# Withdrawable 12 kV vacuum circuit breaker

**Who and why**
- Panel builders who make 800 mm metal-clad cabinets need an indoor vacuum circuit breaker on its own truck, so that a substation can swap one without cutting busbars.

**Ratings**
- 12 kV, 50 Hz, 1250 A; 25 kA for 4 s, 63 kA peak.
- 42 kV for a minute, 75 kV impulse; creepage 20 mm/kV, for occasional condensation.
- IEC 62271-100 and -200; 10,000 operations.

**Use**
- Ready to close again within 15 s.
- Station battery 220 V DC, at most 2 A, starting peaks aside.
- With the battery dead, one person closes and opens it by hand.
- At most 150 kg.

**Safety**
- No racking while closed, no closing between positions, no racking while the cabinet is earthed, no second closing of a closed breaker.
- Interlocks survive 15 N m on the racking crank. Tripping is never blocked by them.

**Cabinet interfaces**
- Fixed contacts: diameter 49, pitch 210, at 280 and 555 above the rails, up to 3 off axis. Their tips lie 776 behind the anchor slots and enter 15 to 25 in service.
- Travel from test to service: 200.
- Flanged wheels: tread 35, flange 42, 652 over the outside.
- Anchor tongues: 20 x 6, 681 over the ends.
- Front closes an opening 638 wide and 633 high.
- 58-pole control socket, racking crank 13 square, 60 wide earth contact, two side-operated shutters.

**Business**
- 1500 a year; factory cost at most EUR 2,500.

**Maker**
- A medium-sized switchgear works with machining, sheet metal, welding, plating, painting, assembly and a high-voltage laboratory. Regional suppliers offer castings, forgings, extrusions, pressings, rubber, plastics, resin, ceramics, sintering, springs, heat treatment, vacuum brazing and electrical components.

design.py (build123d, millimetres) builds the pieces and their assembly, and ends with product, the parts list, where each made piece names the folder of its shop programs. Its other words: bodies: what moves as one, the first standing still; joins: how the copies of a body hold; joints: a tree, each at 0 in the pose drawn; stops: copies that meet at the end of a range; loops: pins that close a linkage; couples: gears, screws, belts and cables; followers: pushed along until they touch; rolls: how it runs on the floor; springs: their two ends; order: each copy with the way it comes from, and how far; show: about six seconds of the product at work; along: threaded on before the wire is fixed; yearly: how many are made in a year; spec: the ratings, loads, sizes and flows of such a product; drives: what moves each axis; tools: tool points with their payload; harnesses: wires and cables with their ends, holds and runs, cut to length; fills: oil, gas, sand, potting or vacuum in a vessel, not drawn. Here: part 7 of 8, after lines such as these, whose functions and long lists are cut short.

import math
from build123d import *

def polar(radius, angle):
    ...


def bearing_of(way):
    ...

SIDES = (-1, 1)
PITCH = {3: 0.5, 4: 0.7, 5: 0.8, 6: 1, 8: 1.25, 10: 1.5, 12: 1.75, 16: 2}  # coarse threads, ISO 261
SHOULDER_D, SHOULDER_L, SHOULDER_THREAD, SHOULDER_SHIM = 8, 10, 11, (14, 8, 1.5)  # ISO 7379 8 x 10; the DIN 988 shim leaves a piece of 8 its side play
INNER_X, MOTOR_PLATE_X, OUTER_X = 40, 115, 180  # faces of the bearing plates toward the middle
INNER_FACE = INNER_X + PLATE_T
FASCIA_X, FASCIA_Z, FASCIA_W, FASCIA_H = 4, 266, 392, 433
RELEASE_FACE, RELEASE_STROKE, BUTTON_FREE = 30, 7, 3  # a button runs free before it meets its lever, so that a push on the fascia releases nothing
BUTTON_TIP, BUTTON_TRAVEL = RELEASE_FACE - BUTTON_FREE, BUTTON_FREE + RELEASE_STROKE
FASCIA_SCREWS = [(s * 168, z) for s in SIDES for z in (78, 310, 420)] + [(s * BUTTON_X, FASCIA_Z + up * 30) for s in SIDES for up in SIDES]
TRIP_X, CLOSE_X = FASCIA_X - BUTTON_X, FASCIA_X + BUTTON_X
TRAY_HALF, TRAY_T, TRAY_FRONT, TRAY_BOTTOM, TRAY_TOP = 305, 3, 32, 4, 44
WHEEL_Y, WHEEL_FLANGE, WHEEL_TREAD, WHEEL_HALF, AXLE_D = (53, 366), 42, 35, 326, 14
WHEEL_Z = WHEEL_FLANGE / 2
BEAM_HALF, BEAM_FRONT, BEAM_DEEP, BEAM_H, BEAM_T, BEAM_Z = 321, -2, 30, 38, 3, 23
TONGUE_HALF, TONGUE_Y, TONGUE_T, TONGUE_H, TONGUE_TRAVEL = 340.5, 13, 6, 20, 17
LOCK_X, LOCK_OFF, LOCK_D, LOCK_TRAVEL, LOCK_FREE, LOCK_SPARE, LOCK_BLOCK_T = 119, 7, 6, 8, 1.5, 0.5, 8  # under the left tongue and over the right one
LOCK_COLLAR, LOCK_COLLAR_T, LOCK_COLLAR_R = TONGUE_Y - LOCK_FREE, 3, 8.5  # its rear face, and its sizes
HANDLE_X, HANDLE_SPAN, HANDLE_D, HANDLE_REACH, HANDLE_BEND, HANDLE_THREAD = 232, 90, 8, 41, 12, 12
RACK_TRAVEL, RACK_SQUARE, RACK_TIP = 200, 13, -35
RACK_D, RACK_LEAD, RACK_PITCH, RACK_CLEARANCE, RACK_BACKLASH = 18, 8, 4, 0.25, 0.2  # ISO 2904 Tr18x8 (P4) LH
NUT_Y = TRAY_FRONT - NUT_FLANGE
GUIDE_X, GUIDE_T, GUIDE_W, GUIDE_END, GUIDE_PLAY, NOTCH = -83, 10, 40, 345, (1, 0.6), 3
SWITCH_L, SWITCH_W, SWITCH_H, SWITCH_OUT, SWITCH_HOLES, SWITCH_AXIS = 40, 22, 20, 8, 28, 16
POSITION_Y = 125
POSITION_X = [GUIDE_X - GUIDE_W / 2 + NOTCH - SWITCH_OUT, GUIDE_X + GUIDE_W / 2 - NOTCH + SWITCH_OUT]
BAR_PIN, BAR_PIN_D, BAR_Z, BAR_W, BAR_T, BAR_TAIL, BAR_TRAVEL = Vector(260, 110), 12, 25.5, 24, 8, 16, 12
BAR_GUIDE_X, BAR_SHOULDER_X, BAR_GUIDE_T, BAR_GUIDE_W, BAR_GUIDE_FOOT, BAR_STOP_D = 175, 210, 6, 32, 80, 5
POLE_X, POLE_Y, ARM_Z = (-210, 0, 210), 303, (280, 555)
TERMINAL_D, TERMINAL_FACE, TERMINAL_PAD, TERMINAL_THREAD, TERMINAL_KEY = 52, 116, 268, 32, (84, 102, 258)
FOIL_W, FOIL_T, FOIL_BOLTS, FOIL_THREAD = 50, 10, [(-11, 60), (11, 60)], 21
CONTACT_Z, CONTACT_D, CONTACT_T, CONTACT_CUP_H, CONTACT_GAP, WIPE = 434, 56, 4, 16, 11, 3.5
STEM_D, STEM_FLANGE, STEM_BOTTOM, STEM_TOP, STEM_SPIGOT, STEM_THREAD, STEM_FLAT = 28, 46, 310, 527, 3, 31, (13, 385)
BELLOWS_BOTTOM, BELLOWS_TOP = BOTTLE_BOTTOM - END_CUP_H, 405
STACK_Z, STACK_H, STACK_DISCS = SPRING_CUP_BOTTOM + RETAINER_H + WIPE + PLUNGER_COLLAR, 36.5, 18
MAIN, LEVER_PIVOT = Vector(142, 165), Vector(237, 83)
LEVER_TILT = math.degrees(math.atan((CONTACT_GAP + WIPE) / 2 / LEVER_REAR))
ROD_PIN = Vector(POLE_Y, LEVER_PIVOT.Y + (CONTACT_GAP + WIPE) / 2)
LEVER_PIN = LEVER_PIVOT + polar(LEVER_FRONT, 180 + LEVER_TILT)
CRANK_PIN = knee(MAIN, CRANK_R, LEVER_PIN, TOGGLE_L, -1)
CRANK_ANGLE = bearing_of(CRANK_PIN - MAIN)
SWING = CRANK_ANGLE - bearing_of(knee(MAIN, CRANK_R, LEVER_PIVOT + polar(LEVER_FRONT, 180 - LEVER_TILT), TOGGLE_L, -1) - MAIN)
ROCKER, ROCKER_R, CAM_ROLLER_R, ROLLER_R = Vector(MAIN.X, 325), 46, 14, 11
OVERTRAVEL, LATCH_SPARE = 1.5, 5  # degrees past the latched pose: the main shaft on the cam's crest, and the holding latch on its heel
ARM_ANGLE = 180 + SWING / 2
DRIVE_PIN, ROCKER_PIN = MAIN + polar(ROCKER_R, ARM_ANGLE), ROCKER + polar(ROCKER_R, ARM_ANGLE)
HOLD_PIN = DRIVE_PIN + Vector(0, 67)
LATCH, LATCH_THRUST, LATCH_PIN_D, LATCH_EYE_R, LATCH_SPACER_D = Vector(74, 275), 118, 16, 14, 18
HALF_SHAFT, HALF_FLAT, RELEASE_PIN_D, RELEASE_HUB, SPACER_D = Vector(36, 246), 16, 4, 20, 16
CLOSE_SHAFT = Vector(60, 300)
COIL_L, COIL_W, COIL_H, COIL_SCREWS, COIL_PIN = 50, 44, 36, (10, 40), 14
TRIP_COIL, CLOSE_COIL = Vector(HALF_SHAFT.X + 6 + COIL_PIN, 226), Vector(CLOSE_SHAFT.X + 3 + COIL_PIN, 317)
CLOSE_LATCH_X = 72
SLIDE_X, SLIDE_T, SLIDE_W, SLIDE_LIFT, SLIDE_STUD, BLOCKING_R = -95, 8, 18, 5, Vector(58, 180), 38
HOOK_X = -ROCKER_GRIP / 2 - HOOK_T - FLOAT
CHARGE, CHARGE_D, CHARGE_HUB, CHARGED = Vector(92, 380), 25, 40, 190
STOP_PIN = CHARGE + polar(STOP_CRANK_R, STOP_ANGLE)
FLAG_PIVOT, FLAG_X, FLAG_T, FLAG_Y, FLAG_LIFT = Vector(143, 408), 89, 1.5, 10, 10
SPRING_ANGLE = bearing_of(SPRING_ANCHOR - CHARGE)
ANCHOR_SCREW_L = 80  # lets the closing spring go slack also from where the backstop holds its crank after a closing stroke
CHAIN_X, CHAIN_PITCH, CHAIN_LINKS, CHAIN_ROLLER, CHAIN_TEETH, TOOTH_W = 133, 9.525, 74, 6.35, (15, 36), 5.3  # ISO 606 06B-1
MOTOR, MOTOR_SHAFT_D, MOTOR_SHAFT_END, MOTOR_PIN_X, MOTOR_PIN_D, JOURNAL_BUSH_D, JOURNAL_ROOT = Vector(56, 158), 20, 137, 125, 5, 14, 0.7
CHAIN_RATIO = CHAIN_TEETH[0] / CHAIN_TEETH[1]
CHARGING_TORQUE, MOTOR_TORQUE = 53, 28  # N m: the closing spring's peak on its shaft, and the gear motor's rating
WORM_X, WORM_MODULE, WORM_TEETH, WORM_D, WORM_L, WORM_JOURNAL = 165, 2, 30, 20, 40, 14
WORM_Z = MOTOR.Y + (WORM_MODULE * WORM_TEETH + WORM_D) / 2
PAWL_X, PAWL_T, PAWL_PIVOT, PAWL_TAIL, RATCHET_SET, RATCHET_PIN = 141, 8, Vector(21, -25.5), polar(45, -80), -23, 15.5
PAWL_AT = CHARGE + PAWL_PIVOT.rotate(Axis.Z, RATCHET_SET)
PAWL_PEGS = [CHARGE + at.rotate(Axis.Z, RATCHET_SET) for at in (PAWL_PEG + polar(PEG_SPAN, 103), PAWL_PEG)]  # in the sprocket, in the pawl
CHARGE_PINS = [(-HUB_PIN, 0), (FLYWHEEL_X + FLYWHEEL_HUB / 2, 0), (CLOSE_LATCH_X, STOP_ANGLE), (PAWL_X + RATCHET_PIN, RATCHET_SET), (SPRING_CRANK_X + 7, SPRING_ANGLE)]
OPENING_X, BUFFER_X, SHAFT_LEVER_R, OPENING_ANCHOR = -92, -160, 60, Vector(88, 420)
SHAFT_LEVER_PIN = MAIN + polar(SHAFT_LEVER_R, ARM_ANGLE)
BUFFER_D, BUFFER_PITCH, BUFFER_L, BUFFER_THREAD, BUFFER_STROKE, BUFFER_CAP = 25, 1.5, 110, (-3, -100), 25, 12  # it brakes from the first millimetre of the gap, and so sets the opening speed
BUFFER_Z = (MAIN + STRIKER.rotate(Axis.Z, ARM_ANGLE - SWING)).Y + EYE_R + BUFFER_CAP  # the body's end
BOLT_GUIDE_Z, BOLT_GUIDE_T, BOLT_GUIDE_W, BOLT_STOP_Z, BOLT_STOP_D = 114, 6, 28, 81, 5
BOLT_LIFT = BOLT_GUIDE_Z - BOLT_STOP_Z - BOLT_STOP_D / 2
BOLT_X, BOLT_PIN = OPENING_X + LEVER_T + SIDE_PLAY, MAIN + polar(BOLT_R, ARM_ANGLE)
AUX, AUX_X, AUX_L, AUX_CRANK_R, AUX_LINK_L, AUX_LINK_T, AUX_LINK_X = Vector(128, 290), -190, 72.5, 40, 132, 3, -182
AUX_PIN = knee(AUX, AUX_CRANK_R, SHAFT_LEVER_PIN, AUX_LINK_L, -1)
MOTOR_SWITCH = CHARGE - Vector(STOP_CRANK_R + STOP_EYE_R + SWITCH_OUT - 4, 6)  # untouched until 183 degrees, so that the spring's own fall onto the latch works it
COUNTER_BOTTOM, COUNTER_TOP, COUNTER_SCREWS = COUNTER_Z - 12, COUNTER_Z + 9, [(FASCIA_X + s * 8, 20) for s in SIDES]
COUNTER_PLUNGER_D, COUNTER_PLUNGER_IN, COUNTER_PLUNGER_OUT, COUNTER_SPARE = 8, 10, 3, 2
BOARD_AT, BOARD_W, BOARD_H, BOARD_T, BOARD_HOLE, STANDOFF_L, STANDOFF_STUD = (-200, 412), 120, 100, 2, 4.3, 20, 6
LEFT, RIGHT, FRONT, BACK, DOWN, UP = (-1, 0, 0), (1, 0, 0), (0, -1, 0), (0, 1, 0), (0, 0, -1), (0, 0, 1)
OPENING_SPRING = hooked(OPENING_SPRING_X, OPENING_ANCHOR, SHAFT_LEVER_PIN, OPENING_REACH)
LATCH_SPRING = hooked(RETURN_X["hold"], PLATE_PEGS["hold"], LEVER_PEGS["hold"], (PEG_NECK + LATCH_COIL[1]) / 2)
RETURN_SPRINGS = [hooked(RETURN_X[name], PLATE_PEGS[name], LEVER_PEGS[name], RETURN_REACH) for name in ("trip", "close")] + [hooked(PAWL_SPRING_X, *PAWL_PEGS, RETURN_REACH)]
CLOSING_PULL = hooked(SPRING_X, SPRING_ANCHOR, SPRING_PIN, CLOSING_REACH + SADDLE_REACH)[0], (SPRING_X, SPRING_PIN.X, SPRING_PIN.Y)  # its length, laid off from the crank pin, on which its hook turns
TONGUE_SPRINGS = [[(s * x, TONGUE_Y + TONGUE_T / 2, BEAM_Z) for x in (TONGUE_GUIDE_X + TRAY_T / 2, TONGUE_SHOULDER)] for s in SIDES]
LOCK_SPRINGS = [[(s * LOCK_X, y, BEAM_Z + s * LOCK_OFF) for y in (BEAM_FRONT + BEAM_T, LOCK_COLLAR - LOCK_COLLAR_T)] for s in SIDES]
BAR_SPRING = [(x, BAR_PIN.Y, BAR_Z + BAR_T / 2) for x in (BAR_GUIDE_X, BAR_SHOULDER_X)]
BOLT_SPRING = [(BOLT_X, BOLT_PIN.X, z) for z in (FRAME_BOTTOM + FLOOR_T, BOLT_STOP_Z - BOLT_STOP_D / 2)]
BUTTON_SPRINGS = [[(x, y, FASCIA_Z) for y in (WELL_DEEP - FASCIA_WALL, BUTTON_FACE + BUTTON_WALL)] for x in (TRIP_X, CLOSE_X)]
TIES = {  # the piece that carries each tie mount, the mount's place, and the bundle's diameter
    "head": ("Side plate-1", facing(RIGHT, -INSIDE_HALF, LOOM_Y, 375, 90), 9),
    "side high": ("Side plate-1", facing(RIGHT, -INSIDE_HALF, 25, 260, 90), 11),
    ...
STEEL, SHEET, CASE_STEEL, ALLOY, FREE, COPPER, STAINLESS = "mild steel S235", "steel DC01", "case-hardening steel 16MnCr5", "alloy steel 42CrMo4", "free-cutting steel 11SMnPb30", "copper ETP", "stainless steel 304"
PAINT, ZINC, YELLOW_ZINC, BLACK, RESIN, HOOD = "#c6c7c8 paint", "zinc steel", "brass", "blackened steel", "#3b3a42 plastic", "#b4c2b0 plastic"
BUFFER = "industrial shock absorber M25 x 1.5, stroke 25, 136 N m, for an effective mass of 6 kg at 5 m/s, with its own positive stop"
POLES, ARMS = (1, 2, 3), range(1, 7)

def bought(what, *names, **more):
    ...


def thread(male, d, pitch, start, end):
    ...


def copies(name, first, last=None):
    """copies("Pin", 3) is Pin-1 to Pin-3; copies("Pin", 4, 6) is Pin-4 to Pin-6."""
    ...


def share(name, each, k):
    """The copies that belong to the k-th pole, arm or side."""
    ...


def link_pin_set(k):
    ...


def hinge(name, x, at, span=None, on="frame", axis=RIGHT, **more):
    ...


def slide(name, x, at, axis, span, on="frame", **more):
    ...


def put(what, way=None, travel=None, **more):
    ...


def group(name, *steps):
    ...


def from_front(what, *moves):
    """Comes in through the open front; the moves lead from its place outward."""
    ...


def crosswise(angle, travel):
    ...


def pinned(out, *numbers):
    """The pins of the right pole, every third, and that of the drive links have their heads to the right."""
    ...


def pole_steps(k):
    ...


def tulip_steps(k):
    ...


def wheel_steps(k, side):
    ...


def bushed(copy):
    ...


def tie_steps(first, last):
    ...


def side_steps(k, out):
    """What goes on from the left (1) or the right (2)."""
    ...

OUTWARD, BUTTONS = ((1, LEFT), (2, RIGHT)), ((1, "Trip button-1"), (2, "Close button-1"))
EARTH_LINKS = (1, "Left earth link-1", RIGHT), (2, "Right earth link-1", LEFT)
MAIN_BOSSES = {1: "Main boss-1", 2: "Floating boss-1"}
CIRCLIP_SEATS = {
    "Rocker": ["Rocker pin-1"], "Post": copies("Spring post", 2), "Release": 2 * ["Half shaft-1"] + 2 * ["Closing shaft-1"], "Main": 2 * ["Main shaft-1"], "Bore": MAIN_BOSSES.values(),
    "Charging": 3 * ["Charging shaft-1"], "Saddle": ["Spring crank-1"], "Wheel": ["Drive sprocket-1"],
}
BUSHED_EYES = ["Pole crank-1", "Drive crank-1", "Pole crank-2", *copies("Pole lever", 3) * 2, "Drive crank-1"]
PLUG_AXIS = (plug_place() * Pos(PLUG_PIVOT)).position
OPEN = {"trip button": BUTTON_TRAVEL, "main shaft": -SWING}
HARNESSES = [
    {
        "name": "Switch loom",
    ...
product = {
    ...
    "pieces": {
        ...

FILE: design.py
        **bought(BUFFER, "Buffer rod", material="hardened steel", finish="chrome", grams=40.5),
        **bought("laminated copper foil connector 50 x 10 with a 76 eye, press-welded and silvered ends", "Foil link", material="copper", finish="copper", grams=895),
        **bought("stack of 18 disc springs DIN 2093 A, 31.5 x 16.3 x 1.75", "Contact spring", material="spring steel", finish=BLACK, grams=141),
        **bought("garter spring 5 x 0.9, stainless, for a 49 mm tulip", "Garter spring", material="stainless spring steel 301", finish="stainless steel", grams=16),
        **bought("getter ring 50 x 40 x 0.4, zirconium alloy on stainless strip", "Getter", material=STAINLESS, finish="steel", grams=2),
        **bought("BEARING 6205", "Main bearing inner", "Main bearing outer", "Charging bearing inner", "Charging bearing outer"),
        **bought("wrapped composite bush 30 x 34 x 20", "Main bush", material="steel", finish="bronze", grams=30),
        **bought("wrapped composite bush 14 x 16 x 15", "Wheel bush", material="steel", finish="bronze", grams=5),
        **bought("wrapped composite bush 12 x 14 x 6", "Journal bush", material="steel", finish="bronze", grams=2),
        **bought("wrapped composite bush 12 x 14 x 12", "Eye bush", material="steel", finish="bronze", grams=3.6),
        **bought("wrapped composite bush 18 x 20 x 20", "Saddle bush", material="steel", finish="bronze", grams=9),
        **bought("wrapped composite bush 25 x 28 x 20", "Sprocket bush", material="steel", finish="bronze", grams=19),
        **bought("shaft circlip DIN 471 12 x 1, groove 11.5 x 1.1", "Link circlip", "Rocker circlip", "Pivot circlip", "Release circlip", "Post circlip", material="spring steel", finish=BLACK, grams=0.5, flexible=True),
        **bought("shaft circlip DIN 471 16 x 1, groove 15.2 x 1.1", "Latch circlip", material="spring steel", finish=BLACK, grams=0.7, flexible=True),
        **bought("shaft circlip DIN 471 18 x 1.2, groove 17 x 1.3", "Saddle circlip", material="spring steel", finish=BLACK, grams=1.1, flexible=True),
        **bought("shaft circlip DIN 471 25 x 1.2, groove 23.9 x 1.3", "Main circlip", "Charging circlip", "Wheel circlip", material="spring steel", finish=BLACK, grams=1.8, flexible=True),
        **bought("bore circlip DIN 472 52 x 2, groove 55 x 2.15", "Bore circlip", material="spring steel", finish=BLACK, grams=8.8, flexible=True),
        **bought("DIN6799 6", "Button clip", "Flag clip", "Switch clip"),
        **bought("slotted spring pin ISO 8752 8 x 40", "Crank pin", "Hub pin", material="spring steel", finish=BLACK, grams=9.5),
        **bought("slotted spring pin ISO 8752 5 x 30", "Motor pin", "Bar stop", "Bolt stop", material="spring steel", finish=BLACK, grams=2.9),
        **bought("slotted spring pin ISO 8752 5 x 24", "Collar pin", material="spring steel", finish=BLACK, grams=2.3),
        **bought("slotted spring pin ISO 8752 4 x 20", "Release pin", material="spring steel", finish=BLACK, grams=1.2),
        **bought("grooved pin with neck DIN 1469 C 4 x 30", "Long peg", material="steel", finish=ZINC, grams=2.9),
        **bought("grooved pin with neck DIN 1469 C 4 x 20", "Short peg", "Pawl peg", material="steel", finish=ZINC, grams=1.9),
        **bought("self-adhesive cable tie mount 25 x 25", "Tie mount", material="PA6", finish="white plastic", grams=1.5),
        **bought("rubber grommet 24 for a hole of 30, wall 5", "Plate grommet", material="rubber", finish="black rubber", grams=5),
        **bought("rubber grommet 24 for a hole of 30, wall 3", "Floor grommet", material="rubber", finish="black rubber", grams=4),
        **bought("snap-in blanking plug for a hole of 14, wall 4", "Blanking plug", material="PA6", finish="black plastic", grams=0.5),
        **bought("slotted spring pin ISO 8752 3 x 8", "Cover pin", material="spring steel", finish=ZINC, grams=0.3),
        **bought("cup plug DIN 443 30", "Terminal plug", material="steel", finish=ZINC, grams=8),
        **bought("ISO2338 12x45", "Pawl stop"),
        **bought("ISO2338 12x24", "Bolt pin"),
        **bought("ISO2338 12x14", "Bar pin"),
        **bought("ISO2338 8x10", "Backstop pin"),
        **bought("shoulder screw ISO 7379 8 x 10, M6", "Slide screw", material="steel", finish=BLACK, grams=10, threads=[thread(True, 6, 1, [0, 0, 0], [0, 0, -SHOULDER_THREAD])]),
        **bought("shoulder screw ISO 7379 8 x 20, M6", "Pawl screw", material="steel", finish=BLACK, grams=15, threads=[thread(True, 6, 1, [0, 0, 0], [0, 0, -SHOULDER_THREAD])]),
        **bought("blind rivet 4 x 10, steel", "Guard rivet", material="steel", finish=ZINC, grams=1, set=True),
        **bought("male-female hexagon standoff M4 x 20 + 6, 7 across flats, brass", "Standoff", material="brass", finish="brass", grams=7, threads=[thread(True, 4, 0.7, [0, 0, 0], [0, 0, -STANDOFF_STUD]), thread(False, 4, 0.7, [0, 0, STANDOFF_L], [0, 0, STANDOFF_L - 8])]),
        **bought("TAPPING 2.9x6.5", "Fascia screw"),
        **bought("ISO4762 M4x6", "Board screw"),
        **bought("ISO4762 M4x10", "Counter screw"),
        **bought("ISO4762 M4x20", "Switch screw"),
        **bought("ISO4762 M4x30", "Flag screw"),
        **bought("ISO4762 M5x12", "Cover screw", "Block screw"),
        **bought("ISO4762 M5x8", "Link screw", finish=ZINC),
        **bought("ISO4762 M5x20", "Handle screw"),
        **bought("ISO10642 M4x12", "Strip screw"),
        **bought("ISO7380 M4x12", "Carrier screw"),
        **bought("ISO7380 M6x16", "Motor screw", finish=ZINC),
        **bought("ISO4026 M6x16", "Clevis screw"),
        **bought("ISO4762 M6x10", "Nut screw", finish=ZINC),
        **bought("ISO4762 M6x16", "Top screw", "Bond screw", finish=ZINC),
        **bought("ISO4762 M8x20", "Tensioner screw", finish=ZINC),
        **bought("ISO4762 M8x30", "Socket screw", finish=BLACK),
        **bought("ISO4762 M8x30", "Foil screw", finish=ZINC),
        **bought(f"socket cap screw M8 x {ANCHOR_SCREW_L}, 8.8, threaded to the head", "Anchor screw", material="steel", finish=ZINC, grams=33, threads=[thread(True, 8, PITCH[8], [0, 0, 0], [0, 0, -ANCHOR_SCREW_L])]),
        **bought("ISO4762 M10x20", "Pole bolt"),
        **bought("ISO4762 M10x30", "Truck bolt"),
        **bought("ISO4762 M12x50", "Terminal bolt"),
        **bought("ISO4762 M16x50", "Arm bolt"),
        **bought("ISO4017 M4x10", "Coil screw"),
        **bought("ISO4017 M5x20", "Earth screw", finish=ZINC),
        **bought("ISO4017 M6x10", "Barrier bolt", "Ramp bolt", "Auxiliary bolt", "Wall bolt", finish=YELLOW_ZINC),
        **bought("conical contact washer 8.4 x 18 x 2", "Foil washer", "Stud washer", "Tensioner washer", material="spring steel", finish=ZINC, grams=3),
        **bought("conical contact washer 17 x 30 x 3", "Arm washer", material="spring steel", finish=ZINC, grams=11),
        **bought("conical spring washer DIN 6796 4.3 x 9 x 1", "Strip washer", material="spring steel", finish=ZINC, grams=0.4),
        **bought("serrated contact washer 5.3 x 10 x 1", "Earth washer", "Link washer", material="spring steel", finish=ZINC, grams=0.4),
        **bought("serrated contact washer 6.4 x 12 x 1.6", "Top washer", "Barrier washer", "Bond washer", material="spring steel", finish=ZINC, grams=1),  # they bite through the coat, and earth the barriers
        **bought("conical spring washer DIN 6796 13 x 29 x 3", "Stem washer", "Terminal washer", material="spring steel", finish=ZINC, grams=12),
        **bought("shim washer DIN 988 8 x 14 x 1.5", "Shoulder shim", material="spring steel", finish="steel", grams=1.2),
        **bought("shim washer DIN 988 25 x 35 x 1", "Clutch washer", material="spring steel", finish="steel", grams=3.7),
        **bought("ISO7089 M6", "Motor washer"),
        **bought("ISO7089 M10", "Pole washer"),
        **bought("ISO4032 M4", "Flag nut", "Strip nut"),
        **bought("ISO4032 M5", "Earth nut"),
        **bought("ISO4032 M6", "Top nut", finish=YELLOW_ZINC),
        **bought("ISO4032 M8", "Socket nut", "Stud nut"),
        **bought("ISO4032 M10", "Axle nut"),
        **bought("CLINCH M6", "Bond nut"),
        **bought("STUD M8x20", "Strip stud"),
        **bought("lock nut M25 x 1.5, 32 across flats", "Buffer nut", material="steel", finish=ZINC, grams=25, threads=[thread(False, BUFFER_D, BUFFER_PITCH, [0, 0, 0], [0, 0, 8])]),
    },
    "bodies": {
        "frame": [],
        "crossbeam": ["Crossbeam-1", *copies("Beam lip", 4), *copies("Beam end", 2), *copies("Tongue guide", 2), *copies("Tongue spring", 2), *copies("Lock block", 2), *copies("Lock spring", 2), "Guide bar-1", "Earthing gate-1", "Drive guard-1", *copies("Guard rivet", 2), "Crank socket-1", *copies("Socket screw", 2), *copies("Socket nut", 2)],
        "racking screw": ["Racking screw-1", *copies("Screw collar", 2), "Catch collar-1", *copies("Collar pin", 3)],
        **{f"handle {k}": [f"Handle-{k}", f"Tongue-{k}", f"Screw catch-{k}", *share("Handle screw", 2, k)] for k in (1, 2)},
        **{f"handle lock {k}": [f"Lock pin-{k}"] for k in (1, 2)},
        "earthing bar": ["Earthing bar-1", "Bar pin-1", "Bar stop-1"],
        **{f"wheel {k}": [f"Wheel-{k}", f"Wheel bush-{k}"] for k in range(1, 5)},
        "plug lever": ["Plug lever-1"],
        "trip button": ["Trip button-1", "Button stem-1", "Button clip-1"],
        "close button": ["Close button-1", "Button stem-2", "Button clip-2"],
        "trip coil": ["Coil plunger-1"],
        "close coil": ["Coil plunger-2"],
        "half shaft": ["Half shaft-1", "Trip lever-1", "Release pin-1", *copies("Release circlip", 2), "Short peg-1"],
        "closing latch": ["Closing shaft-1", "Closing latch-1", *copies("Blocking arm", 2), *copies("Release pin", 2, 4), *copies("Release circlip", 3, 4), "Short peg-3"],
        "closing hook": ["Closing hook-1"],
        "interlock": ["Interlock slide-1"],
        "racking bolt": ["Racking bolt-1", "Bolt stop-1"],
        "holding latch": ["Holding latch-1", "Long peg-1"],
        "main shaft": ["Main shaft-1", *copies("Main bearing inner", 2), *copies("Pole crank", 2), "Drive crank-1", *copies("Shaft lever", 2), *copies("Crank pin", 5), "Spring post-1", "Post circlip-1", "Switch post-1", "Switch clip-1", "Bolt pin-1",
                       *copies("Main circlip", 2), *copies("Eye bush", 3), "Eye bush-10"],
        "drive link": [*copies("Drive link", 2), *link_pin_set(13), "Roller pin-1", "Link circlip-14", "Roller bearing needles-1", "Roller bearing needles-3", "Rocker pin-1", "Rocker circlip-1", "Position flag-1", *copies("Flag screw", 2), *copies("Link spacer", 2), *copies("Flag nut", 2)],
        "rocker": ["Rocker-1"],
        "cam roller": ["Cam roller-1", "Roller bearing cup-3"],
        **{f"latch roller {k}": [f"Latch roller-{k}", f"Roller bearing cup-{k}"] for k in (1, 2)},
        **{f"toggle {k}": [*share("Toggle link", 2, k), *link_pin_set(k), *link_pin_set(k + 3)] for k in POLES},
        **{f"lever {k}": [f"Pole lever-{k}", f"Eye bush-{k + 3}", f"Eye bush-{k + 6}"] for k in POLES},
        **{f"plunger {k}": [f"Rod plunger-{k}", f"Rod clevis-{k}", f"Clevis screw-{k}", *link_pin_set(k + 9)] for k in POLES},
        **{f"contact {k}": [*(f"Contact {name}-{2 * k - 1}" for name in ("disc", "cup", "support")), *(f"{name}-{k}" for name in ("Moving stem", "Bellows shield", "Foil link", "Clamp plate", "Stem washer", "Rod stud", "Pull rod", "Spring cup", "Rod retainer", "Contact spring"))] for k in POLES},
        "buffer": ["Buffer rod-1"],
        "switch link": ["Switch link-1"],
        "auxiliary switch": ["Auxiliary rotor-1", "Switch clip-2"],
        "counter": ["Counter plunger-1"],
        "charging shaft": ["Charging shaft-1", "Backstop inner-1", "Backstop key-1", "Charging bearing inner-1", *copies("Charging circlip", 3), "Cam-1", "Flywheel-1", "Stop crank-1", "Ratchet-1", "Spring crank-1",
                           "Spring saddle-1", "Saddle bush-1", "Saddle circlip-1", *copies("Hub pin", 5), "Roller pin-2", "Link circlip-15", "Roller bearing needles-2"],
        "sprocket": ["Pawl sprocket-1", "Sprocket bush-1", "Pawl screw-1", "Shoulder shim-2", "Long peg-3", "Return spring-3"],
        "pawl": ["Pawl-1", "Pawl peg-1"],
        "motor": ["Motor shaft-1", "Motor pin-1", "Drive sprocket-1", "Wheel circlip-1"],
        "worm wheel": ["Worm wheel-1", "Hand clutch-1"],  # by hand, the clutch takes the drive sprocket along
        "worm": ["Worm-1"],
        "charge flag": ["Charge flag-1"],
        "test switch": ["Switch plunger-1"],
        "service switch": ["Switch plunger-2"],
        "motor switch": ["Switch plunger-3"],
    },
    "joins": [
        # MIG fillets
        *(["Back wall-1", other, "weld"] for other in (*copies("Side plate", 2), "Roof-1", *copies("Inner plate", 2), "Motor plate-1", "Outer plate-1", *copies("Lever lug", 3), "Spring bracket-1", "Bolt guide-1", *copies("Buffer rib", 2))),
        *(["Roof-1", other, "weld"] for other in (*copies("Side plate", 2), *copies("Inner plate", 2), "Outer plate-1", "Loom bracket-1")),
        *(["Floor plate-1", other, "weld"] for other in ("Frame foot-1", "Frame foot-3", "Motor plate-1", "Outer plate-1")),
        *([f"Side plate-{k}", other, "weld"] for k in (1, 2) for other in (*share("Frame foot", 2, k), MAIN_BOSSES[k], f"Hook pocket-{k}")),
        *([f"Inner plate-{k}", other, "weld"] for k in (1, 2) for other in (f"Bush boss-{k}", *copies("Distance bar", 3))),
        ["Inner plate-1", "Charging boss-1", "weld"], ["Outer plate-1", "Charging boss-2", "weld"], ["Inner plate-2", "Counter shelf-1", "weld"],
        ["Outer plate-1", "Anchor block-1", "weld"], ["Floor plate-1", "Anchor block-1", "weld"], *(["Buffer shelf-1", rib, "weld"] for rib in copies("Buffer rib", 2)),
        *(["Top barrier-1", other, "weld"] for other in copies("Gusset", 2)),
        *(["Tray-1", other, "weld"] for other in (*copies("Truck post", 4), "Bar guide-1")),
        *(["Crossbeam-1", other, "weld"] for other in (*copies("Beam end", 2), *copies("Tongue guide", 2), *copies("Lock block", 2), *copies("Beam lip", 4), "Guide bar-1", "Earthing gate-1", "Drive guard-1")),
        *([f"{a}-{k}", f"{b}-{k}", "press"] for k in (1, 2) for a, b in (("Main bush", "Bush boss"), ("Roller bearing cup", "Latch roller"))),
        ["Main bearing outer-1", "Main boss-1", "press"], ["Roller bearing cup-3", "Cam roller-1", "press"], ["Saddle bush-1", "Spring saddle-1", "press"],
        *([f"Eye bush-{k}", eye, "press"] for k, eye in enumerate(BUSHED_EYES, 1)),
        *([stud, "Earth strip-1", "press"] for stud in copies("Strip stud", 2)),
        ["Bolt pin-1", "Shaft lever-1", "press"], ["Bolt stop-1", "Racking bolt-1", "press"],
        ["Backstop outer-1", "Charging boss-1", "press"], ["Backstop pin-1", "Charging boss-1", "press"], ["Charging bearing outer-1", "Charging boss-2", "press"],
        *([f"Bond nut-{k}", link, "press"] for k, link, _ in EARTH_LINKS),
        *([ring, "Main shaft-1", "press"] for ring in copies("Main bearing inner", 2)),
        *([ring, "Charging shaft-1", "glue"] for ring in ("Backstop inner-1", "Charging bearing inner-1")),  # retaining compound
        *([pin, "Main shaft-1", "press"] for pin in copies("Crank pin", 5)),
        *([f"Hub pin-{k}", piece, "press"] for k, hub in enumerate(("Cam-1", "Flywheel-1", "Stop crank-1", "Ratchet-1", "Spring crank-1"), 1) for piece in ("Charging shaft-1", hub)),
        *([pin, "Racking screw-1", "press"] for pin in copies("Collar pin", 3)),
        *([f"Long peg-{k}", piece, "press"] for k, piece in enumerate(("Holding latch-1", "Inner plate-2", "Pawl sprocket-1"), 1)),
        *([f"Short peg-{k}", piece, "press"] for k, piece in enumerate(("Trip lever-1", "Inner plate-1", "Closing latch-1", "Inner plate-2"), 1)),
        *([f"Tie mount-{k}", piece, "glue"] for k, (piece, _, _) in enumerate(TIES.values(), 1)),
        ["Release pin-1", "Half shaft-1", "press"], *([pin, "Closing shaft-1", "press"] for pin in copies("Release pin", 2, 4)),
        ["Spring post-1", "Shaft lever-1", "press"], ["Spring post-2", "Spring bracket-1", "press"], ["Switch post-1", "Shaft lever-2", "press"],
        ["Sprocket bush-1", "Pawl sprocket-1", "press"], ["Pawl stop-1", "Outer plate-1", "press"], ["Pawl peg-1", "Pawl-1", "press"], ["Bar pin-1", "Earthing bar-1", "press"], ["Bar stop-1", "Earthing bar-1", "press"],
        ["Journal bush-1", "Outer plate-1", "press"], ["Motor pin-1", "Motor shaft-1", "press"], ["Hand clutch-1", "Worm wheel-1", "press"],
        *([f"Wheel bush-{k}", f"Wheel-{k}", "press"] for k in range(1, 5)),
        *([pin, "Roof-1", "press"] for pin in copies("Cover pin", 2)),
        *([f"Button stem-{k}", cap, "overmould"] for k, cap in BUTTONS),

        *([f"{a}-{k}", f"{b}-{k}", "snap"] for k in (1, 2) for a, b in (("Bearing cap", "Side plate"), ("Blanking plug", "Side plate"), ("Plate grommet", "Inner plate"))), ["Floor grommet-1", "Floor plate-1", "snap"],
        *([f"{name} circlip-{k}", grooved, "snap"] for name, pieces in CIRCLIP_SEATS.items() for k, grooved in enumerate(pieces, 1)),
        *([f"Vapour shield-{k}", f"Envelope-{k}", "stake"] for k in POLES),
        # vacuum furnace, silver-copper foil; the bellows' upper seam, to its shield, moves with the contact
        *([f"Moving stem-{k}", f"Bellows shield-{k}", "braze"] for k in POLES),
        *([f"Envelope-{k}", cup, "braze"] for k in POLES for cup in share("End cup", 2, k)),
        *([f"{a}-{k}", f"{b}-{2 * k - below}", "braze"] for k in POLES for a, b, below in (("Fixed stem", "End cup", 0), ("Fixed stem", "Contact cup", 0), ("Moving stem", "Contact cup", 1), ("Bellows", "End cup", 1))),
        *([f"{a}-{k}", f"{b}-{k}", "braze"] for k in ARMS for a, b in (("Contact disc", "Contact cup"), ("Contact support", "Contact cup"), ("End shield", "End cup"))),
        *([f"Getter-{k}", f"End cup-{2 * k}", "weld"] for k in POLES),  # spot welds
        *([f"Stem guide-{k}", f"End cup-{2 * k - 1}", "snap"] for k in POLES),
        *([f"Terminal plug-{k}", f"Upper terminal-{k}", "press"] for k in POLES),
        *([f"Jacket-{k}", other, "overmould"] for k in POLES for other in (f"Envelope-{k}", *share("End cup", 2, k))),
        *([f"Pole body-{k}", other, "overmould"] for k in POLES for other in (f"Jacket-{k}", f"End cup-{2 * k}", f"Fixed stem-{k}", f"Upper terminal-{k}", f"Lower terminal-{k}", *share("Pole insert", 4, k))),
        *([f"Pull rod-{k}", f"{other}-{k}", "overmould"] for k in POLES for other in ("Rod stud", "Spring cup")),
        *([f"Arm sleeve-{k}", f"Contact arm-{k}", "press"] for k in ARMS),
    ],
    "joints": [
        slide("crossbeam", 0, (NUT_Y, BEAM_Z), FRONT, [0, RACK_TRAVEL]),
        hinge("racking screw", 0, (BEAM_FRONT, BEAM_Z), [0, 360 * RACK_TRAVEL / RACK_LEAD], "crossbeam", BACK, after=OPEN),
        *(slide(f"handle {k}", s * HANDLE_X, (TONGUE_Y, BEAM_Z), (-s, 0, 0), [0, TONGUE_TRAVEL], "crossbeam") for k, s in enumerate(SIDES, 1)),
        *(slide(f"handle lock {k}", s * LOCK_X, (LOCK_COLLAR + LOCK_TRAVEL, BEAM_Z + s * LOCK_OFF), BACK, [-LOCK_SPARE, LOCK_TRAVEL], "crossbeam") for k, s in enumerate(SIDES, 1)),
        slide("earthing bar", BAR_GUIDE_X, BAR_SPRING[0][1:], LEFT, [0, BAR_TRAVEL]),
        *(hinge(f"wheel {k}", x, (y, WHEEL_Z)) for k, (x, y) in enumerate(((s * TRAY_HALF, y) for s in SIDES for y in WHEEL_Y), 1)),
        hinge("plug lever", PLUG_AXIS.X, (PLUG_AXIS.Y, PLUG_AXIS.Z), [0, 60], axis=FRONT, holds_by="hand"),
        slide("trip button", TRIP_X, (0, FASCIA_Z), BACK, [0, BUTTON_TRAVEL]),
        slide("close button", CLOSE_X, (0, FASCIA_Z), BACK, [0, BUTTON_TRAVEL], after=OPEN),
        slide("trip coil", -INNER_FACE - COIL_W / 2, TRIP_COIL, FRONT, [0, RELEASE_STROKE]),
        slide("close coil", INNER_FACE + COIL_W / 2, CLOSE_COIL, FRONT, [0, RELEASE_STROKE], after=OPEN),
        hinge("half shaft", 0, HALF_SHAFT, [-24, 0]),
        hinge("closing latch", 0, CLOSE_SHAFT, [0, 25], after=OPEN),
        hinge("closing hook", HOOK_X, ROCKER, [-9, 0]),
        slide("interlock", SLIDE_X, SLIDE_STUD, UP, [0, SLIDE_LIFT + 0.5]),
        hinge("holding latch", 0, LATCH, [-16, LATCH_SPARE]),
        hinge("main shaft", 0, MAIN, [-SWING, OVERTRAVEL], after={"trip button": BUTTON_TRAVEL}, holds_by=["Holding latch-1", "Latch roller-1"]),
        hinge("drive link", 0, DRIVE_PIN, on="main shaft"),
        hinge("cam roller", 0, ROCKER_PIN, on="drive link"),
        hinge("latch roller 1", 0, HOLD_PIN, on="drive link"),
        slide("racking bolt", BOLT_X, (BOLT_PIN.X, BOLT_GUIDE_Z), UP, [-1, BOLT_LIFT]),
        hinge("rocker", 0, ROCKER),
        *(hinge(f"toggle {k}", x, CRANK_PIN, on="main shaft") for k, x in zip(POLES, POLE_X)),
        *(hinge(f"lever {k}", x, LEVER_PIVOT) for k, x in zip(POLES, POLE_X)),
        *(slide(f"plunger {k}", x, ROD_PIN, UP, [-CONTACT_GAP - WIPE, 0.3]) for k, x in zip(POLES, POLE_X)),
        *(slide(f"contact {k}", x, (POLE_Y, BELLOWS_BOTTOM), UP, [-CONTACT_GAP, 0]) for k, x in zip(POLES, POLE_X)),
        slide("buffer", BUFFER_X, (SHAFT_LEVER_PIN.X, BUFFER_Z), UP, [0, BUFFER_STROKE]),
        hinge("switch link", AUX_LINK_X, SHAFT_LEVER_PIN, on="main shaft"),
        hinge("auxiliary switch", AUX_X, AUX),
        slide("counter", FASCIA_X, (FLAG_Y, COUNTER_TOP), UP, [-COUNTER_SPARE, 4]),
        hinge("motor", MOTOR_PLATE_X, MOTOR, after={"close button": BUTTON_TRAVEL}),
        hinge("worm", WORM_X, (MOTOR.X, WORM_Z), axis=BACK),
        hinge("worm wheel", WORM_X, MOTOR),
        hinge("sprocket", CHAIN_X, CHARGE),
        hinge("pawl", PAWL_X, PAWL_AT, [-22, 0], "sprocket"),
        hinge("charging shaft", 0, CHARGE, after={"close button": BUTTON_TRAVEL, "main shaft": OVERTRAVEL}),  # the cam's crest lifts the main shaft so far
        hinge("latch roller 2", CLOSE_LATCH_X, STOP_PIN, on="charging shaft"),
        hinge("charge flag", FLAG_X, FLAG_PIVOT, [-13, 0]),
        slide("test switch", POSITION_X[0], (POSITION_Y, BEAM_Z), LEFT, [0, 4]),
        slide("service switch", POSITION_X[1], (POSITION_Y, BEAM_Z), RIGHT, [-NOTCH, 4 - NOTCH]),
        slide("motor switch", INNER_FACE + SWITCH_AXIS, MOTOR_SWITCH, FRONT, [0, 4]),
    ],
    "stops": [
        {"joint": "crossbeam", "at": 0, "between": ["Catch collar-1", "Racking nut-1"]},
        {"joint": "crossbeam", "at": RACK_TRAVEL, "between": ["Screw collar-2", "Racking nut-1"]},
        *({"joint": f"handle {k}", "at": at, "between": [f"Handle-{k}", "Crossbeam-1"]} for k in (1, 2) for at in (0, TONGUE_TRAVEL)),
        *({"joint": f"handle lock {k}", "at": at, "between": [f"Lock pin-{k}", other]} for k in (1, 2) for at, other in ((-LOCK_SPARE, "Crossbeam-1"), (LOCK_TRAVEL, f"Lock block-{k}"))),
        *({"joint": f"{name.lower()} button", "at": at, "between": [copy, "Fascia-1"]} for k, name in enumerate(("Trip", "Close"), 1) for at, copy in ((0, f"Button clip-{k}"), (BUTTON_TRAVEL, f"{name} button-1"))),
        *({"joint": name, "at": at, "between": [f"Coil plunger-{k}", f"Coil frame-{k}"]} for k, name in enumerate(("trip coil", "close coil"), 1) for at in (0, RELEASE_STROKE)),
        *({"joint": f"contact {k}", "at": 0, "between": share("Contact disc", 2, k)} for k in POLES),
        {"joint": "interlock", "at": 0, "between": ["Interlock slide-1", "Guide bar-1"]},
        {"joint": "interlock", "at": SLIDE_LIFT + 0.5, "between": ["Interlock slide-1", "Slide screw-1"]},
        {"joint": "racking bolt", "at": BOLT_LIFT, "between": ["Bolt stop-1", "Bolt guide-1"]},
        {"joint": "earthing bar", "at": 0, "between": ["Bar stop-1", "Tray-1"]},
        {"joint": "earthing bar", "at": BAR_TRAVEL, "between": ["Bar pin-1", "Earthing gate-1"]},
        {"joint": "main shaft", "at": -SWING, "between": ["Shaft lever-2", "Buffer rod-1"]},
        {"joint": "holding latch", "at": LATCH_SPARE, "between": ["Holding latch-1", "Closing shaft-1"]},
    ],
    "loops": [
        {"between": ["drive link", "rocker"], "at": [0, ROCKER_PIN.X, ROCKER_PIN.Y], "axis": RIGHT},
        {"between": ["switch link", "auxiliary switch"], "at": [AUX_LINK_X, AUX_PIN.X, AUX_PIN.Y], "axis": RIGHT},
        *({"between": [f"toggle {k}", f"lever {k}"], "at": [x, LEVER_PIN.X, LEVER_PIN.Y], "axis": RIGHT} for k, x in zip(POLES, POLE_X)),
        *({"between": [f"lever {k}", f"plunger {k}"], "at": [x, ROD_PIN.X, ROD_PIN.Y], "axis": RIGHT, "type": "slot", "along": [0, *tuple(polar(1, LEVER_TILT))[:2]]} for k, x in zip(POLES, POLE_X)),
    ],
    "couples": [
        {"follows": "crossbeam", "drive": "racking screw", "ratio": RACK_LEAD / 360, "between": ["Racking nut-1", "Racking screw-1"], "left": True, "starts": 2},
        {"follows": "sprocket", "drive": "motor", "between": ["Pawl sprocket-1", "Drive sprocket-1"], "belt": "Chain-1", "ratio": CHAIN_RATIO},
        {"follows": "worm wheel", "drive": "worm", "ratio": 1 / WORM_TEETH, "between": ["Worm wheel-1", "Worm-1"]},
    ],
    "followers": [
        {"joint": "holding latch", "between": ["Holding latch-1", "Latch roller-1"], "toward": 1},
        {"joint": "half shaft", "between": ["Trip lever-1", "Button stem-1", "Coil plunger-1"], "toward": 1},
        {"joint": "closing latch", "between": ["Closing latch-1", "Button stem-2", "Coil plunger-2"], "toward": -1},
        *({"joint": f"contact {k}", "between": [f"Rod retainer-{k}", f"Rod plunger-{k}"], "toward": 1} for k in POLES),
        {"joint": "closing hook", "between": ["Closing hook-1", "Blocking arm-2", "Rocker pin-1"], "toward": 1},
        {"joint": "interlock", "between": ["Interlock slide-1", "Guide bar-1"], "toward": -1},
        {"joint": "racking bolt", "between": ["Racking bolt-1", "Bolt pin-1"], "toward": 1},
        *({"joint": f"handle lock {k}", "between": [f"Lock pin-{k}", "Tray-1"], "toward": 1} for k in (1, 2)),
        {"joint": "buffer", "between": ["Buffer rod-1", "Shaft lever-2"], "toward": -1},
        {"joint": "counter", "between": ["Counter plunger-1", "Position flag-1"], "toward": 1},
        {"joint": "pawl", "between": ["Pawl-1", "Ratchet-1", "Pawl stop-1"], "toward": 1},
        {"joint": "charge flag", "between": ["Charge flag-1", "Stop crank-1"], "toward": 1},
        {"joint": "motor switch", "between": ["Switch plunger-3", "Stop crank-1"], "toward": -1},
        {"joint": "test switch", "between": ["Switch plunger-1", "Guide bar-1"], "toward": -1},
        {"joint": "service switch", "between": ["Switch plunger-2", "Guide bar-1"], "toward": -1},
    ],
    "springs": [
        {"copy": "Closing spring-1", "from": ["frame", CLOSING_PULL[0]], "to": ["charging shaft", CLOSING_PULL[1]]},
        {"copy": "Opening spring-1", "from": ["frame", OPENING_SPRING[0]], "to": ["main shaft", OPENING_SPRING[1]]},
        *({"copy": f"Return spring-{k}", "from": ["frame", a], "to": [body, b]} for k, (body, (a, b)) in enumerate(zip(("half shaft", "closing latch"), RETURN_SPRINGS), 1)),
        {"copy": "Return spring-3", "from": ["sprocket", RETURN_SPRINGS[2][0]], "to": ["pawl", RETURN_SPRINGS[2][1]]},
        {"copy": "Latch spring-1", "from": ["frame", LATCH_SPRING[0]], "to": ["holding latch", LATCH_SPRING[1]]},
        *({"copy": f"Button spring-{k}", "from": ["frame", a], "to": [body, b]} for k, (body, (a, b)) in enumerate(zip(("trip button", "close button"), BUTTON_SPRINGS), 1)),
        *({"copy": f"Tongue spring-{k}", "from": ["crossbeam", a], "to": [f"handle {k}", b]} for k, (a, b) in enumerate(TONGUE_SPRINGS, 1)),
        *({"copy": f"Lock spring-{k}", "from": ["crossbeam", a], "to": [f"handle lock {k}", b]} for k, (a, b) in enumerate(LOCK_SPRINGS, 1)),
        {"copy": "Bar spring-1", "from": ["frame", BAR_SPRING[0]], "to": ["earthing bar", BAR_SPRING[1]]},
        {"copy": "Bolt spring-1", "from": ["frame", BOLT_SPRING[0]], "to": ["racking bolt", BOLT_SPRING[1]]},
        *({"copy": f"Contact spring-{k}", "from": [f"plunger {k}", [x, POLE_Y, STACK_Z]], "to": [f"contact {k}", [x, POLE_Y, STACK_Z + STACK_H]]} for k, x in zip(POLES, POLE_X)),
        *({"copy": f"Bellows-{k}", "from": ["frame", [x, POLE_Y, BELLOWS_BOTTOM]], "to": [f"contact {k}", [x, POLE_Y, BELLOWS_TOP]]} for k, x in zip(POLES, POLE_X)),
        *({"copy": f"Foil link-{k}", "from": ["frame", [x, POLE_Y + FOIL_BOLTS[0][1], TERMINAL_PAD]], "to": [f"contact {k}", [x, POLE_Y + 10, STEM_BOTTOM]]} for k, x in zip(POLES, POLE_X)),
    ],
    "harnesses": HARNESSES,
    "fills": [{"in": f"Envelope-{k}", "of": "vacuum", "litres": 0.35} for k in POLES],
    "rolls": {"along": BACK, "wheels": [[f"wheel {k}", f"Wheel-{k}"] for k in range(1, 5)]},
    "drives": [
        {"joint": "motor", "by": ["Motor case-1", "Motor shaft-1"], "rated": MOTOR_TORQUE, "peak": 60, "speed": 72, "brake": False},
        {"joint": "trip coil", "by": ["Coil frame-1", "Coil plunger-1"], "rated": 60, "peak": 120, "speed": 700, "brake": False},
        {"joint": "close coil", "by": ["Coil frame-2", "Coil plunger-2"], "rated": 60, "peak": 120, "speed": 700, "brake": False},
    ],
    "tools": [{"on": f"Contact disc-{2 * k - 1}", "at": [x, POLE_Y, CONTACT_Z], "payload_kg": 0} for k, x in zip(POLES, POLE_X)],
    "order": [
        # the frame
        put("Back wall-1"),
        put(copies("Lever lug", 3), DOWN, 70),
        put(["Spring bracket-1", "Bolt guide-1"], FRONT, 20), group("buffer bracket", put("Buffer shelf-1"), put(copies("Buffer rib", 2), BACK, 60)), put("@buffer bracket", FRONT, 60),
        group("left inner plate", put("Inner plate-1"), put("Bush boss-1", LEFT, 10), put("Charging boss-1", RIGHT, 10)),
        group("right inner plate", put("Inner plate-2"), put("Bush boss-2", RIGHT, 10), put("Counter shelf-1", LEFT, 10)),
        group("cage", put("@left inner plate"), put(copies("Distance bar", 3), RIGHT, 20), put("@right inner plate", RIGHT, 60)),
        group("outer plate", put("Outer plate-1"), put("Charging boss-2", LEFT, 10), put("Anchor block-1", RIGHT, 10)),
        put("@cage", FRONT, 60), put("Motor plate-1", FRONT, 60), put("@outer plate", FRONT, 60),
        put("Floor plate-1", DOWN, 20),
        group("roof", put("Roof-1"), put("Loom bracket-1", DOWN, 10)), put("@roof", UP, 20),
        *(step for (k, out), (_, inward) in zip(OUTWARD, OUTWARD[::-1]) for step in (group(f"side {k}", put(f"Side plate-{k}"), put([MAIN_BOSSES[k], f"Hook pocket-{k}", *share("Frame foot", 2, k)], inward, 10)), put(f"@side {k}", out, 40))),
        put("Main bush-1", LEFT, 25), put(["Main bush-2", "Journal bush-1"], RIGHT, 25),
        put("Spring post-2", LEFT, 18), put("Post circlip-2", RIGHT, 5),
        put("Flag stud-1", RIGHT, 10), put("Slide stud-1", LEFT, 10), from_front("Interlock slide-1", [0, 0, 35]), put("Shoulder shim-1", LEFT, 10), put("Slide screw-1", LEFT, 25),
        # main shaft and linkage
        group("opening lever", put("Shaft lever-1"), put("Spring post-1", LEFT, 18), put("Post circlip-1", RIGHT, 5), put("Bolt pin-1", RIGHT, 30)),
        group("buffer lever", put("Shaft lever-2"), put("Switch post-1", LEFT, 15)),
        *(bushed(copy) for copy in BUSHED_EYES[:6]),
        *(from_front(f"@bushed {copy.lower()}") for copy in BUSHED_EYES[:3]), from_front("@opening lever", [-40, 0, 0]), from_front("@buffer lever"),
        put("Main shaft-1", LEFT, 600),
        from_front(copies("Crank pin", 3), crosswise(CRANK_ANGLE - 90, 45)),
        from_front("Crank pin-4", crosswise(ARM_ANGLE - 90, 50)), put("Crank pin-5", path=[crosswise(ARM_ANGLE + 90, 45), [0, 0, -100]]),
        *(step for k, out in OUTWARD for step in (put([f"Main bearing inner-{k}", f"Main bearing outer-{k}"], out, 30), put([f"Main circlip-{k}", f"Bore circlip-{k}"], out, 15), put([f"Bearing cap-{k}", f"Blanking plug-{k}"], out, 10))),
        *(put(f"@bushed {copy.lower()}", DOWN, 70) for copy in copies("Pole lever", 3)), *pinned([0, 0, -60], 7, 8, 9),
        put(copies("Toggle link", 6), DOWN, 110), *pinned([0, -180, 0], 2), *pinned([0, 0, -20], 1, 3, 4, 5, 6),
        *(group(f"roller {k}", put(roller), put([f"Roller bearing cup-{k}", f"Roller bearing needles-{k}"], RIGHT, 15)) for k, roller in enumerate((*copies("Latch roller", 2), "Cam roller-1"), 1)),
        group("drive links", put("Drive link-1"), put("Roller pin-1", LEFT, 30), put("@roller 1", RIGHT, 25), put("Drive link-2", RIGHT, 15),
              put("Link circlip-14", RIGHT, 5), put("Rocker-1", BACK, 30), put("@roller 3", UP, 30), put("Rocker pin-1", LEFT, 45), put("Rocker circlip-1", RIGHT, 5)),
        from_front("@drive links", [0, -40, 0], [0, 0, -50]),
        from_front("Closing hook-1", [0, 0, 6]), from_front("Hook spacer-1"), from_front("Pivot pin-1", [-100, 0, 0]), put("Pivot circlip-1", RIGHT, 5), *pinned([0, -120, 0], 13),
        from_front("Bolt spring-1", [10, 0, 0]), put("Racking bolt-1", DOWN, 120), from_front("Bolt stop-1", [32, 0, 0]),
        put("Short peg-2", LEFT, 12), put(["Long peg-2", "Short peg-4"], RIGHT, 30),
        # charging gear
        group("stop crank", put("Stop crank-1"), put("Roller pin-2", LEFT, 30), put("@roller 2", RIGHT, 35), put("Link circlip-15", RIGHT, 20)),
        group("pawl", put("Pawl-1"), put("Pawl peg-1", RIGHT, 10)),
        group("pawl drive", put("Pawl sprocket-1"), put("Sprocket bush-1", LEFT, 25), put("Long peg-3", RIGHT, 12), put("@pawl", RIGHT, 10), put("Shoulder shim-2", RIGHT, 15), put("Pawl screw-1", RIGHT, 25)),
        from_front("Cam-1", [0, 0, 25]), from_front("Flywheel-1", [0, 0, 14]), from_front("Ratchet-1"), from_front("@pawl drive", [-32, 0, 0]), from_front("@stop crank"),
        from_front("Charging shaft-1", [-245.75, 0, 0]), put("Charging circlip-2", LEFT, 25),
        put(["Backstop inner-1", "Backstop outer-1"], LEFT, 40), put("Backstop key-1", LEFT, 25), from_front("Backstop pin-1"), put(["Charging bearing inner-1", "Charging bearing outer-1"], RIGHT, 40),
        put(["Charging circlip-1", "Charging circlip-3"], LEFT, 10),
        put("Spring crank-1", RIGHT, 25),
        *(from_front(f"Hub pin-{k}", crosswise(angle + 90, travel)) for k, ((_, angle), travel) in enumerate(zip(CHARGE_PINS, (45, 45, 60, 60, -60)), 1)),
        from_front("Return spring-3", crosswise(bearing_of(PAWL_PEGS[0] - PAWL_PEGS[1]) - 90, 25), [0, 0, 70]), put("Pawl stop-1", RIGHT, 50),
        group("drive sprocket", put("Drive sprocket-1"), group("worm wheel", put("Worm wheel-1"), put("Hand clutch-1", RIGHT, 25)), put("Clutch washer-1", RIGHT, 35), put("@worm wheel", RIGHT, 35), put("Clutch washer-2", RIGHT, 12), put("Wheel circlip-1", RIGHT, 12)),
        from_front("@drive sprocket", [-6, 0, 0]),
        from_front(["Motor case-1", "Motor shaft-1"], [-24, 0, 0]), from_front("Motor pin-1"), *(from_front(copies(name, 3), [22, 0, 0], [0, 0, 20]) for name in ("Motor washer", "Motor screw")),
        from_front("Chain tensioner-1"), from_front("Tensioner washer-1"), from_front("Tensioner screw-1", [-22, 0, 0]),
        put("Chain-1", in_place="wound"),  # open, and closed on the large sprocket with its link's clip to the left
        group("worm", put("Worm-1"), put("Worm block-1", FRONT, 30), put("Worm block-2", BACK, 20)),
        from_front("@worm", [0, 0, 12]), put(copies("Block screw", 4), RIGHT, 15),
        # latches, releases and springs
        from_front(copies("Link spacer", 2)), from_front("Position flag-1", [-4.5, 0, 0]), from_front(copies("Flag screw", 2), [-65, 0, 0]), from_front(copies("Flag nut", 2), [8, 0, 0]),
        group("holding latch", put("Holding latch-1"), put("Long peg-1", RIGHT, 15)),
        from_front("@holding latch"), from_front(copies("Latch spacer", 2)), put("Latch pin-1", LEFT, 100), put("Latch circlip-1", RIGHT, 5),
        group("trip release", put("Half shaft-1"), put("Trip lever-1", LEFT, 15), put("Release pin-1", FRONT, 22), put("Short peg-1", RIGHT, 15)),
        group("closing latch", put("Closing latch-1"), put("Short peg-3", LEFT, 20)),
        group("closing shaft", put("Closing shaft-1"), put("Blocking arm-1", LEFT, 15), put("Release pin-3", FRONT, 22)),
        from_front(["Coil frame-1", "Coil plunger-1"]), put("@trip release", LEFT, 125), from_front("@closing latch", [20, 0, 0]), from_front("Blocking arm-2", [0, 0, -8]), put("@closing shaft", LEFT, 160), from_front(["Release pin-2", "Release pin-4"]),
        put(["Release circlip-1", "Release circlip-3"], LEFT, 5), put(["Release circlip-2", "Release circlip-4"], RIGHT, 5),
        from_front(["Coil frame-2", "Coil plunger-2"], [35, 0, 0]),
        put(copies("Coil screw", 2), RIGHT, 11), put(copies("Coil screw", 3, 4), LEFT, 11),
        put(["Buffer body-1", "Buffer rod-1"], UP, 70), put("Buffer nut-1", UP, 85),
        from_front("Latch spring-1", crosswise(210, 10), [0, 0, -15]), from_front(copies("Return spring", 2), crosswise(190, 10)), from_front("Opening spring-1", [-6.5, 0, 0]),
        group("saddle", put("Spring saddle-1"), put("Saddle bush-1", RIGHT, 25)),
        put("@saddle", RIGHT, 28), put("Saddle circlip-1", RIGHT, 8), from_front("Closing spring-1", crosswise(SPRING_ANGLE, -6), [20, 0, 0]),  # slack, over the end of the saddle
        from_front("Anchor bar-1", crosswise(SPRING_ANGLE, -22), crosswise(SPRING_ANGLE - 90, 45)), from_front(copies("Anchor sleeve", 2)), from_front(copies("Anchor screw", 2), [0, 0, ANCHOR_SCREW_L]),
        # poles
        *(step for k in POLES for step in (*pole_steps(k), put(f"@pole {k}", UP, 50))),
        put(copies("Pole washer", 12), DOWN, 70), put(copies("Pole bolt", 12), DOWN, 90), *pinned([0, 0, -60], 10, 11, 12),
        # controls
        from_front("Switch link-1", [-6, 0, 0]), from_front(["Auxiliary case-1", "Auxiliary rotor-1"], [-8, 0, 0]), put([*copies("Auxiliary bolt", 2), "Wall bolt-1"], BACK, 15), put(copies("Switch clip", 2), FRONT, 12),
        put("Charge flag-1", RIGHT, 6), put("Flag clip-1", FRONT, 12),
        put(["Counter-1", "Counter plunger-1"], FRONT, 40), put(copies("Counter screw", 2), DOWN, 12),
        put(["Switch case-3", "Switch plunger-3"], FRONT, 60), from_front(share("Switch screw", 2, 3), [26, 0, 0]),
        put(copies("Standoff", 4), FRONT, 10), from_front("Control board-1", [0, -70, 0], [0, 0, -50]), put(copies("Board screw", 4), FRONT, 10),
        *(put(f"Plate grommet-{k}", out, 10) for k, out in OUTWARD), put("Floor grommet-1", UP, 10), *tie_steps(1, 6), from_front("Tie mount-7", [0, 0, -35]), *tie_steps(8, 8),
        from_front("Tie mount-9", [-10, 0, 0], [0, 0, 30]), from_front("Tie mount-10", [0, -10, 0], [0, 0, 30]), from_front("Tie mount-11"),
        # truck
        group("beam", put("Crossbeam-1"), put([*copies("Beam end", 2), *copies("Tongue guide", 2), "Guide bar-1", "Earthing gate-1"], BACK, 35),
              put(copies("Lock spring", 2), BACK, 30), put(copies("Lock pin", 2), BACK, 30), put(copies("Lock block", 2), BACK, 20),
              put(copies("Beam lip", 4), BACK, 20), put("Drive guard-1", FRONT, 10), put(copies("Guard rivet", 2), FRONT, 12),
              put(copies("Tongue spring", 2), BACK, 30), *(put(f"Tongue-{k}", out, 230) for k, out in OUTWARD), put(copies("Handle", 2), FRONT, 20), put(copies("Screw catch", 2), BACK, 20), put(copies("Handle screw", 4), BACK, 30),
              put("Crank socket-1", FRONT, 65), put(copies("Socket screw", 2), FRONT, 50), put(copies("Socket nut", 2), BACK, 30),
              group("screw", put("Racking screw-1"), put("Screw collar-1", FRONT, 30), put("Collar pin-1", RIGHT, 26)), put("Catch collar-1", BACK, 30), put("Racking nut-1", BACK, 20),
              put("@screw", FRONT, 320, lead=-RACK_LEAD, at=[0, NUT_Y, BEAM_Z]), put("Collar pin-2", path=[[50, 0, 0], [0, 30, 0]]), put("Screw collar-2", BACK, 20), put("Collar pin-3", RIGHT, 26)),
        group("truck", put("Tray-1"), put([*copies("Truck post", 4), "Bar guide-1"], UP, 45),
              *(step for k, side in enumerate((-1, -1, 1, 1), 1) for step in wheel_steps(k, side)),
              group("earth strip", put("Earth strip-1"), put(copies("Strip stud", 2), DOWN, 25)),
              put("@earth strip", DOWN, 25), put(copies("Strip screw", 4), DOWN, 15), put(copies("Strip washer", 4), UP, 45), put(copies("Strip nut", 4), UP, 45),
              *(step for k, link, inward in EARTH_LINKS for step in (group(f"earth link {k}", put(link), put(f"Bond nut-{k}", inward, 10)), put(f"@earth link {k}", UP, 45))),
              *(put(copies(*fastener), UP, 45) for fastener in (("Link washer", 4), ("Link screw", 4), ("Stud washer", 2), ("Stud nut", 2))),
              put("Bar spring-1", UP, 30), put("Earthing bar-1", RIGHT, 160), put("Bar pin-1", UP, 20), put("Bar stop-1", path=[[0, 32, 0], [-30, 0, 0], [0, 0, 30]]),
              put("@beam", FRONT, 320), put(copies("Nut screw", 2), path=[[0, 15, 0], [0, 0, 40]]),
              *(put([f"Switch case-{k}", f"Switch plunger-{k}"], UP, 40) for k in (1, 2)), put(copies("Switch screw", 4), UP, 45), *tie_steps(12, 13)),
        put("@truck", DOWN, 40), put(copies("Truck bolt", 4), DOWN, 70), *(put(f"Bond {name}-{k}", out, 20) for k, out in OUTWARD for name in ("washer", "screw")),
        # arms and tulips
        put(copies("Contact arm", 6), BACK, 20), put(copies("Arm washer", 6), BACK, 150), put(copies("Arm bolt", 6), BACK, 190), put(copies("Arm sleeve", 6), BACK, 200),
        *(step for k in ARMS for step in (tulip_steps(k), put(f"@tulip {k}", BACK, 60))),
        *(put(copies("Carrier bush", 12)[k::2], path=[[0, 4, 0], [-6 * s, 0, 0], [0, 46, 0]]) for k, s in enumerate(SIDES)), put(copies("Carrier screw", 12), BACK, 50),
        # barriers, plug and cover
        put("Earth screw-1", LEFT, 25), *(from_front(one, [20, 0, 0]) for one in ("Earth washer-1", *copies("Earth nut", 2))), put(copies("Cover pin", 2), UP, 10),
        *(step for k, out in OUTWARD for step in side_steps(k, out)),
        group("top barrier", put("Top barrier-1"), put(copies("Gusset", 2), BACK, 40)), put("@top barrier", UP, 160),
        put("Plug bracket-1", FRONT, 60), put(copies("Top washer", 4), FRONT, 10), put(copies("Top screw", 4), FRONT, 20), put(copies("Top washer", 5, 8), BACK, 15), put(copies("Top nut", 4), BACK, 15),
        put(["Conduit elbow-1", "Conduit-1", "Plug hood-1", "Plug insert-1", "Plug lever-1"], path=[[0, 0, 16], [0, -120, 0]]), put("Elbow nut-1", DOWN, 12),
        *(group(f"button {k}", put(cap), put(f"Button stem-{k}", BACK, 15)) for k, cap in BUTTONS),
        group("cover", put("Fascia-1"), put(copies("Button spring", 2), FRONT, 25), *(put(f"@button {k}", FRONT, 45) for k, _ in BUTTONS), put(copies("Button clip", 2), LEFT, 12), put("Front cover-1", BACK, 35), put(copies("Fascia screw", len(FASCIA_SCREWS)), BACK, 10)),
        put("@cover", path=[[0, 0, 3], [0, -60, 0]]), put(copies("Cover screw", 2), FRONT, 15),
    ],
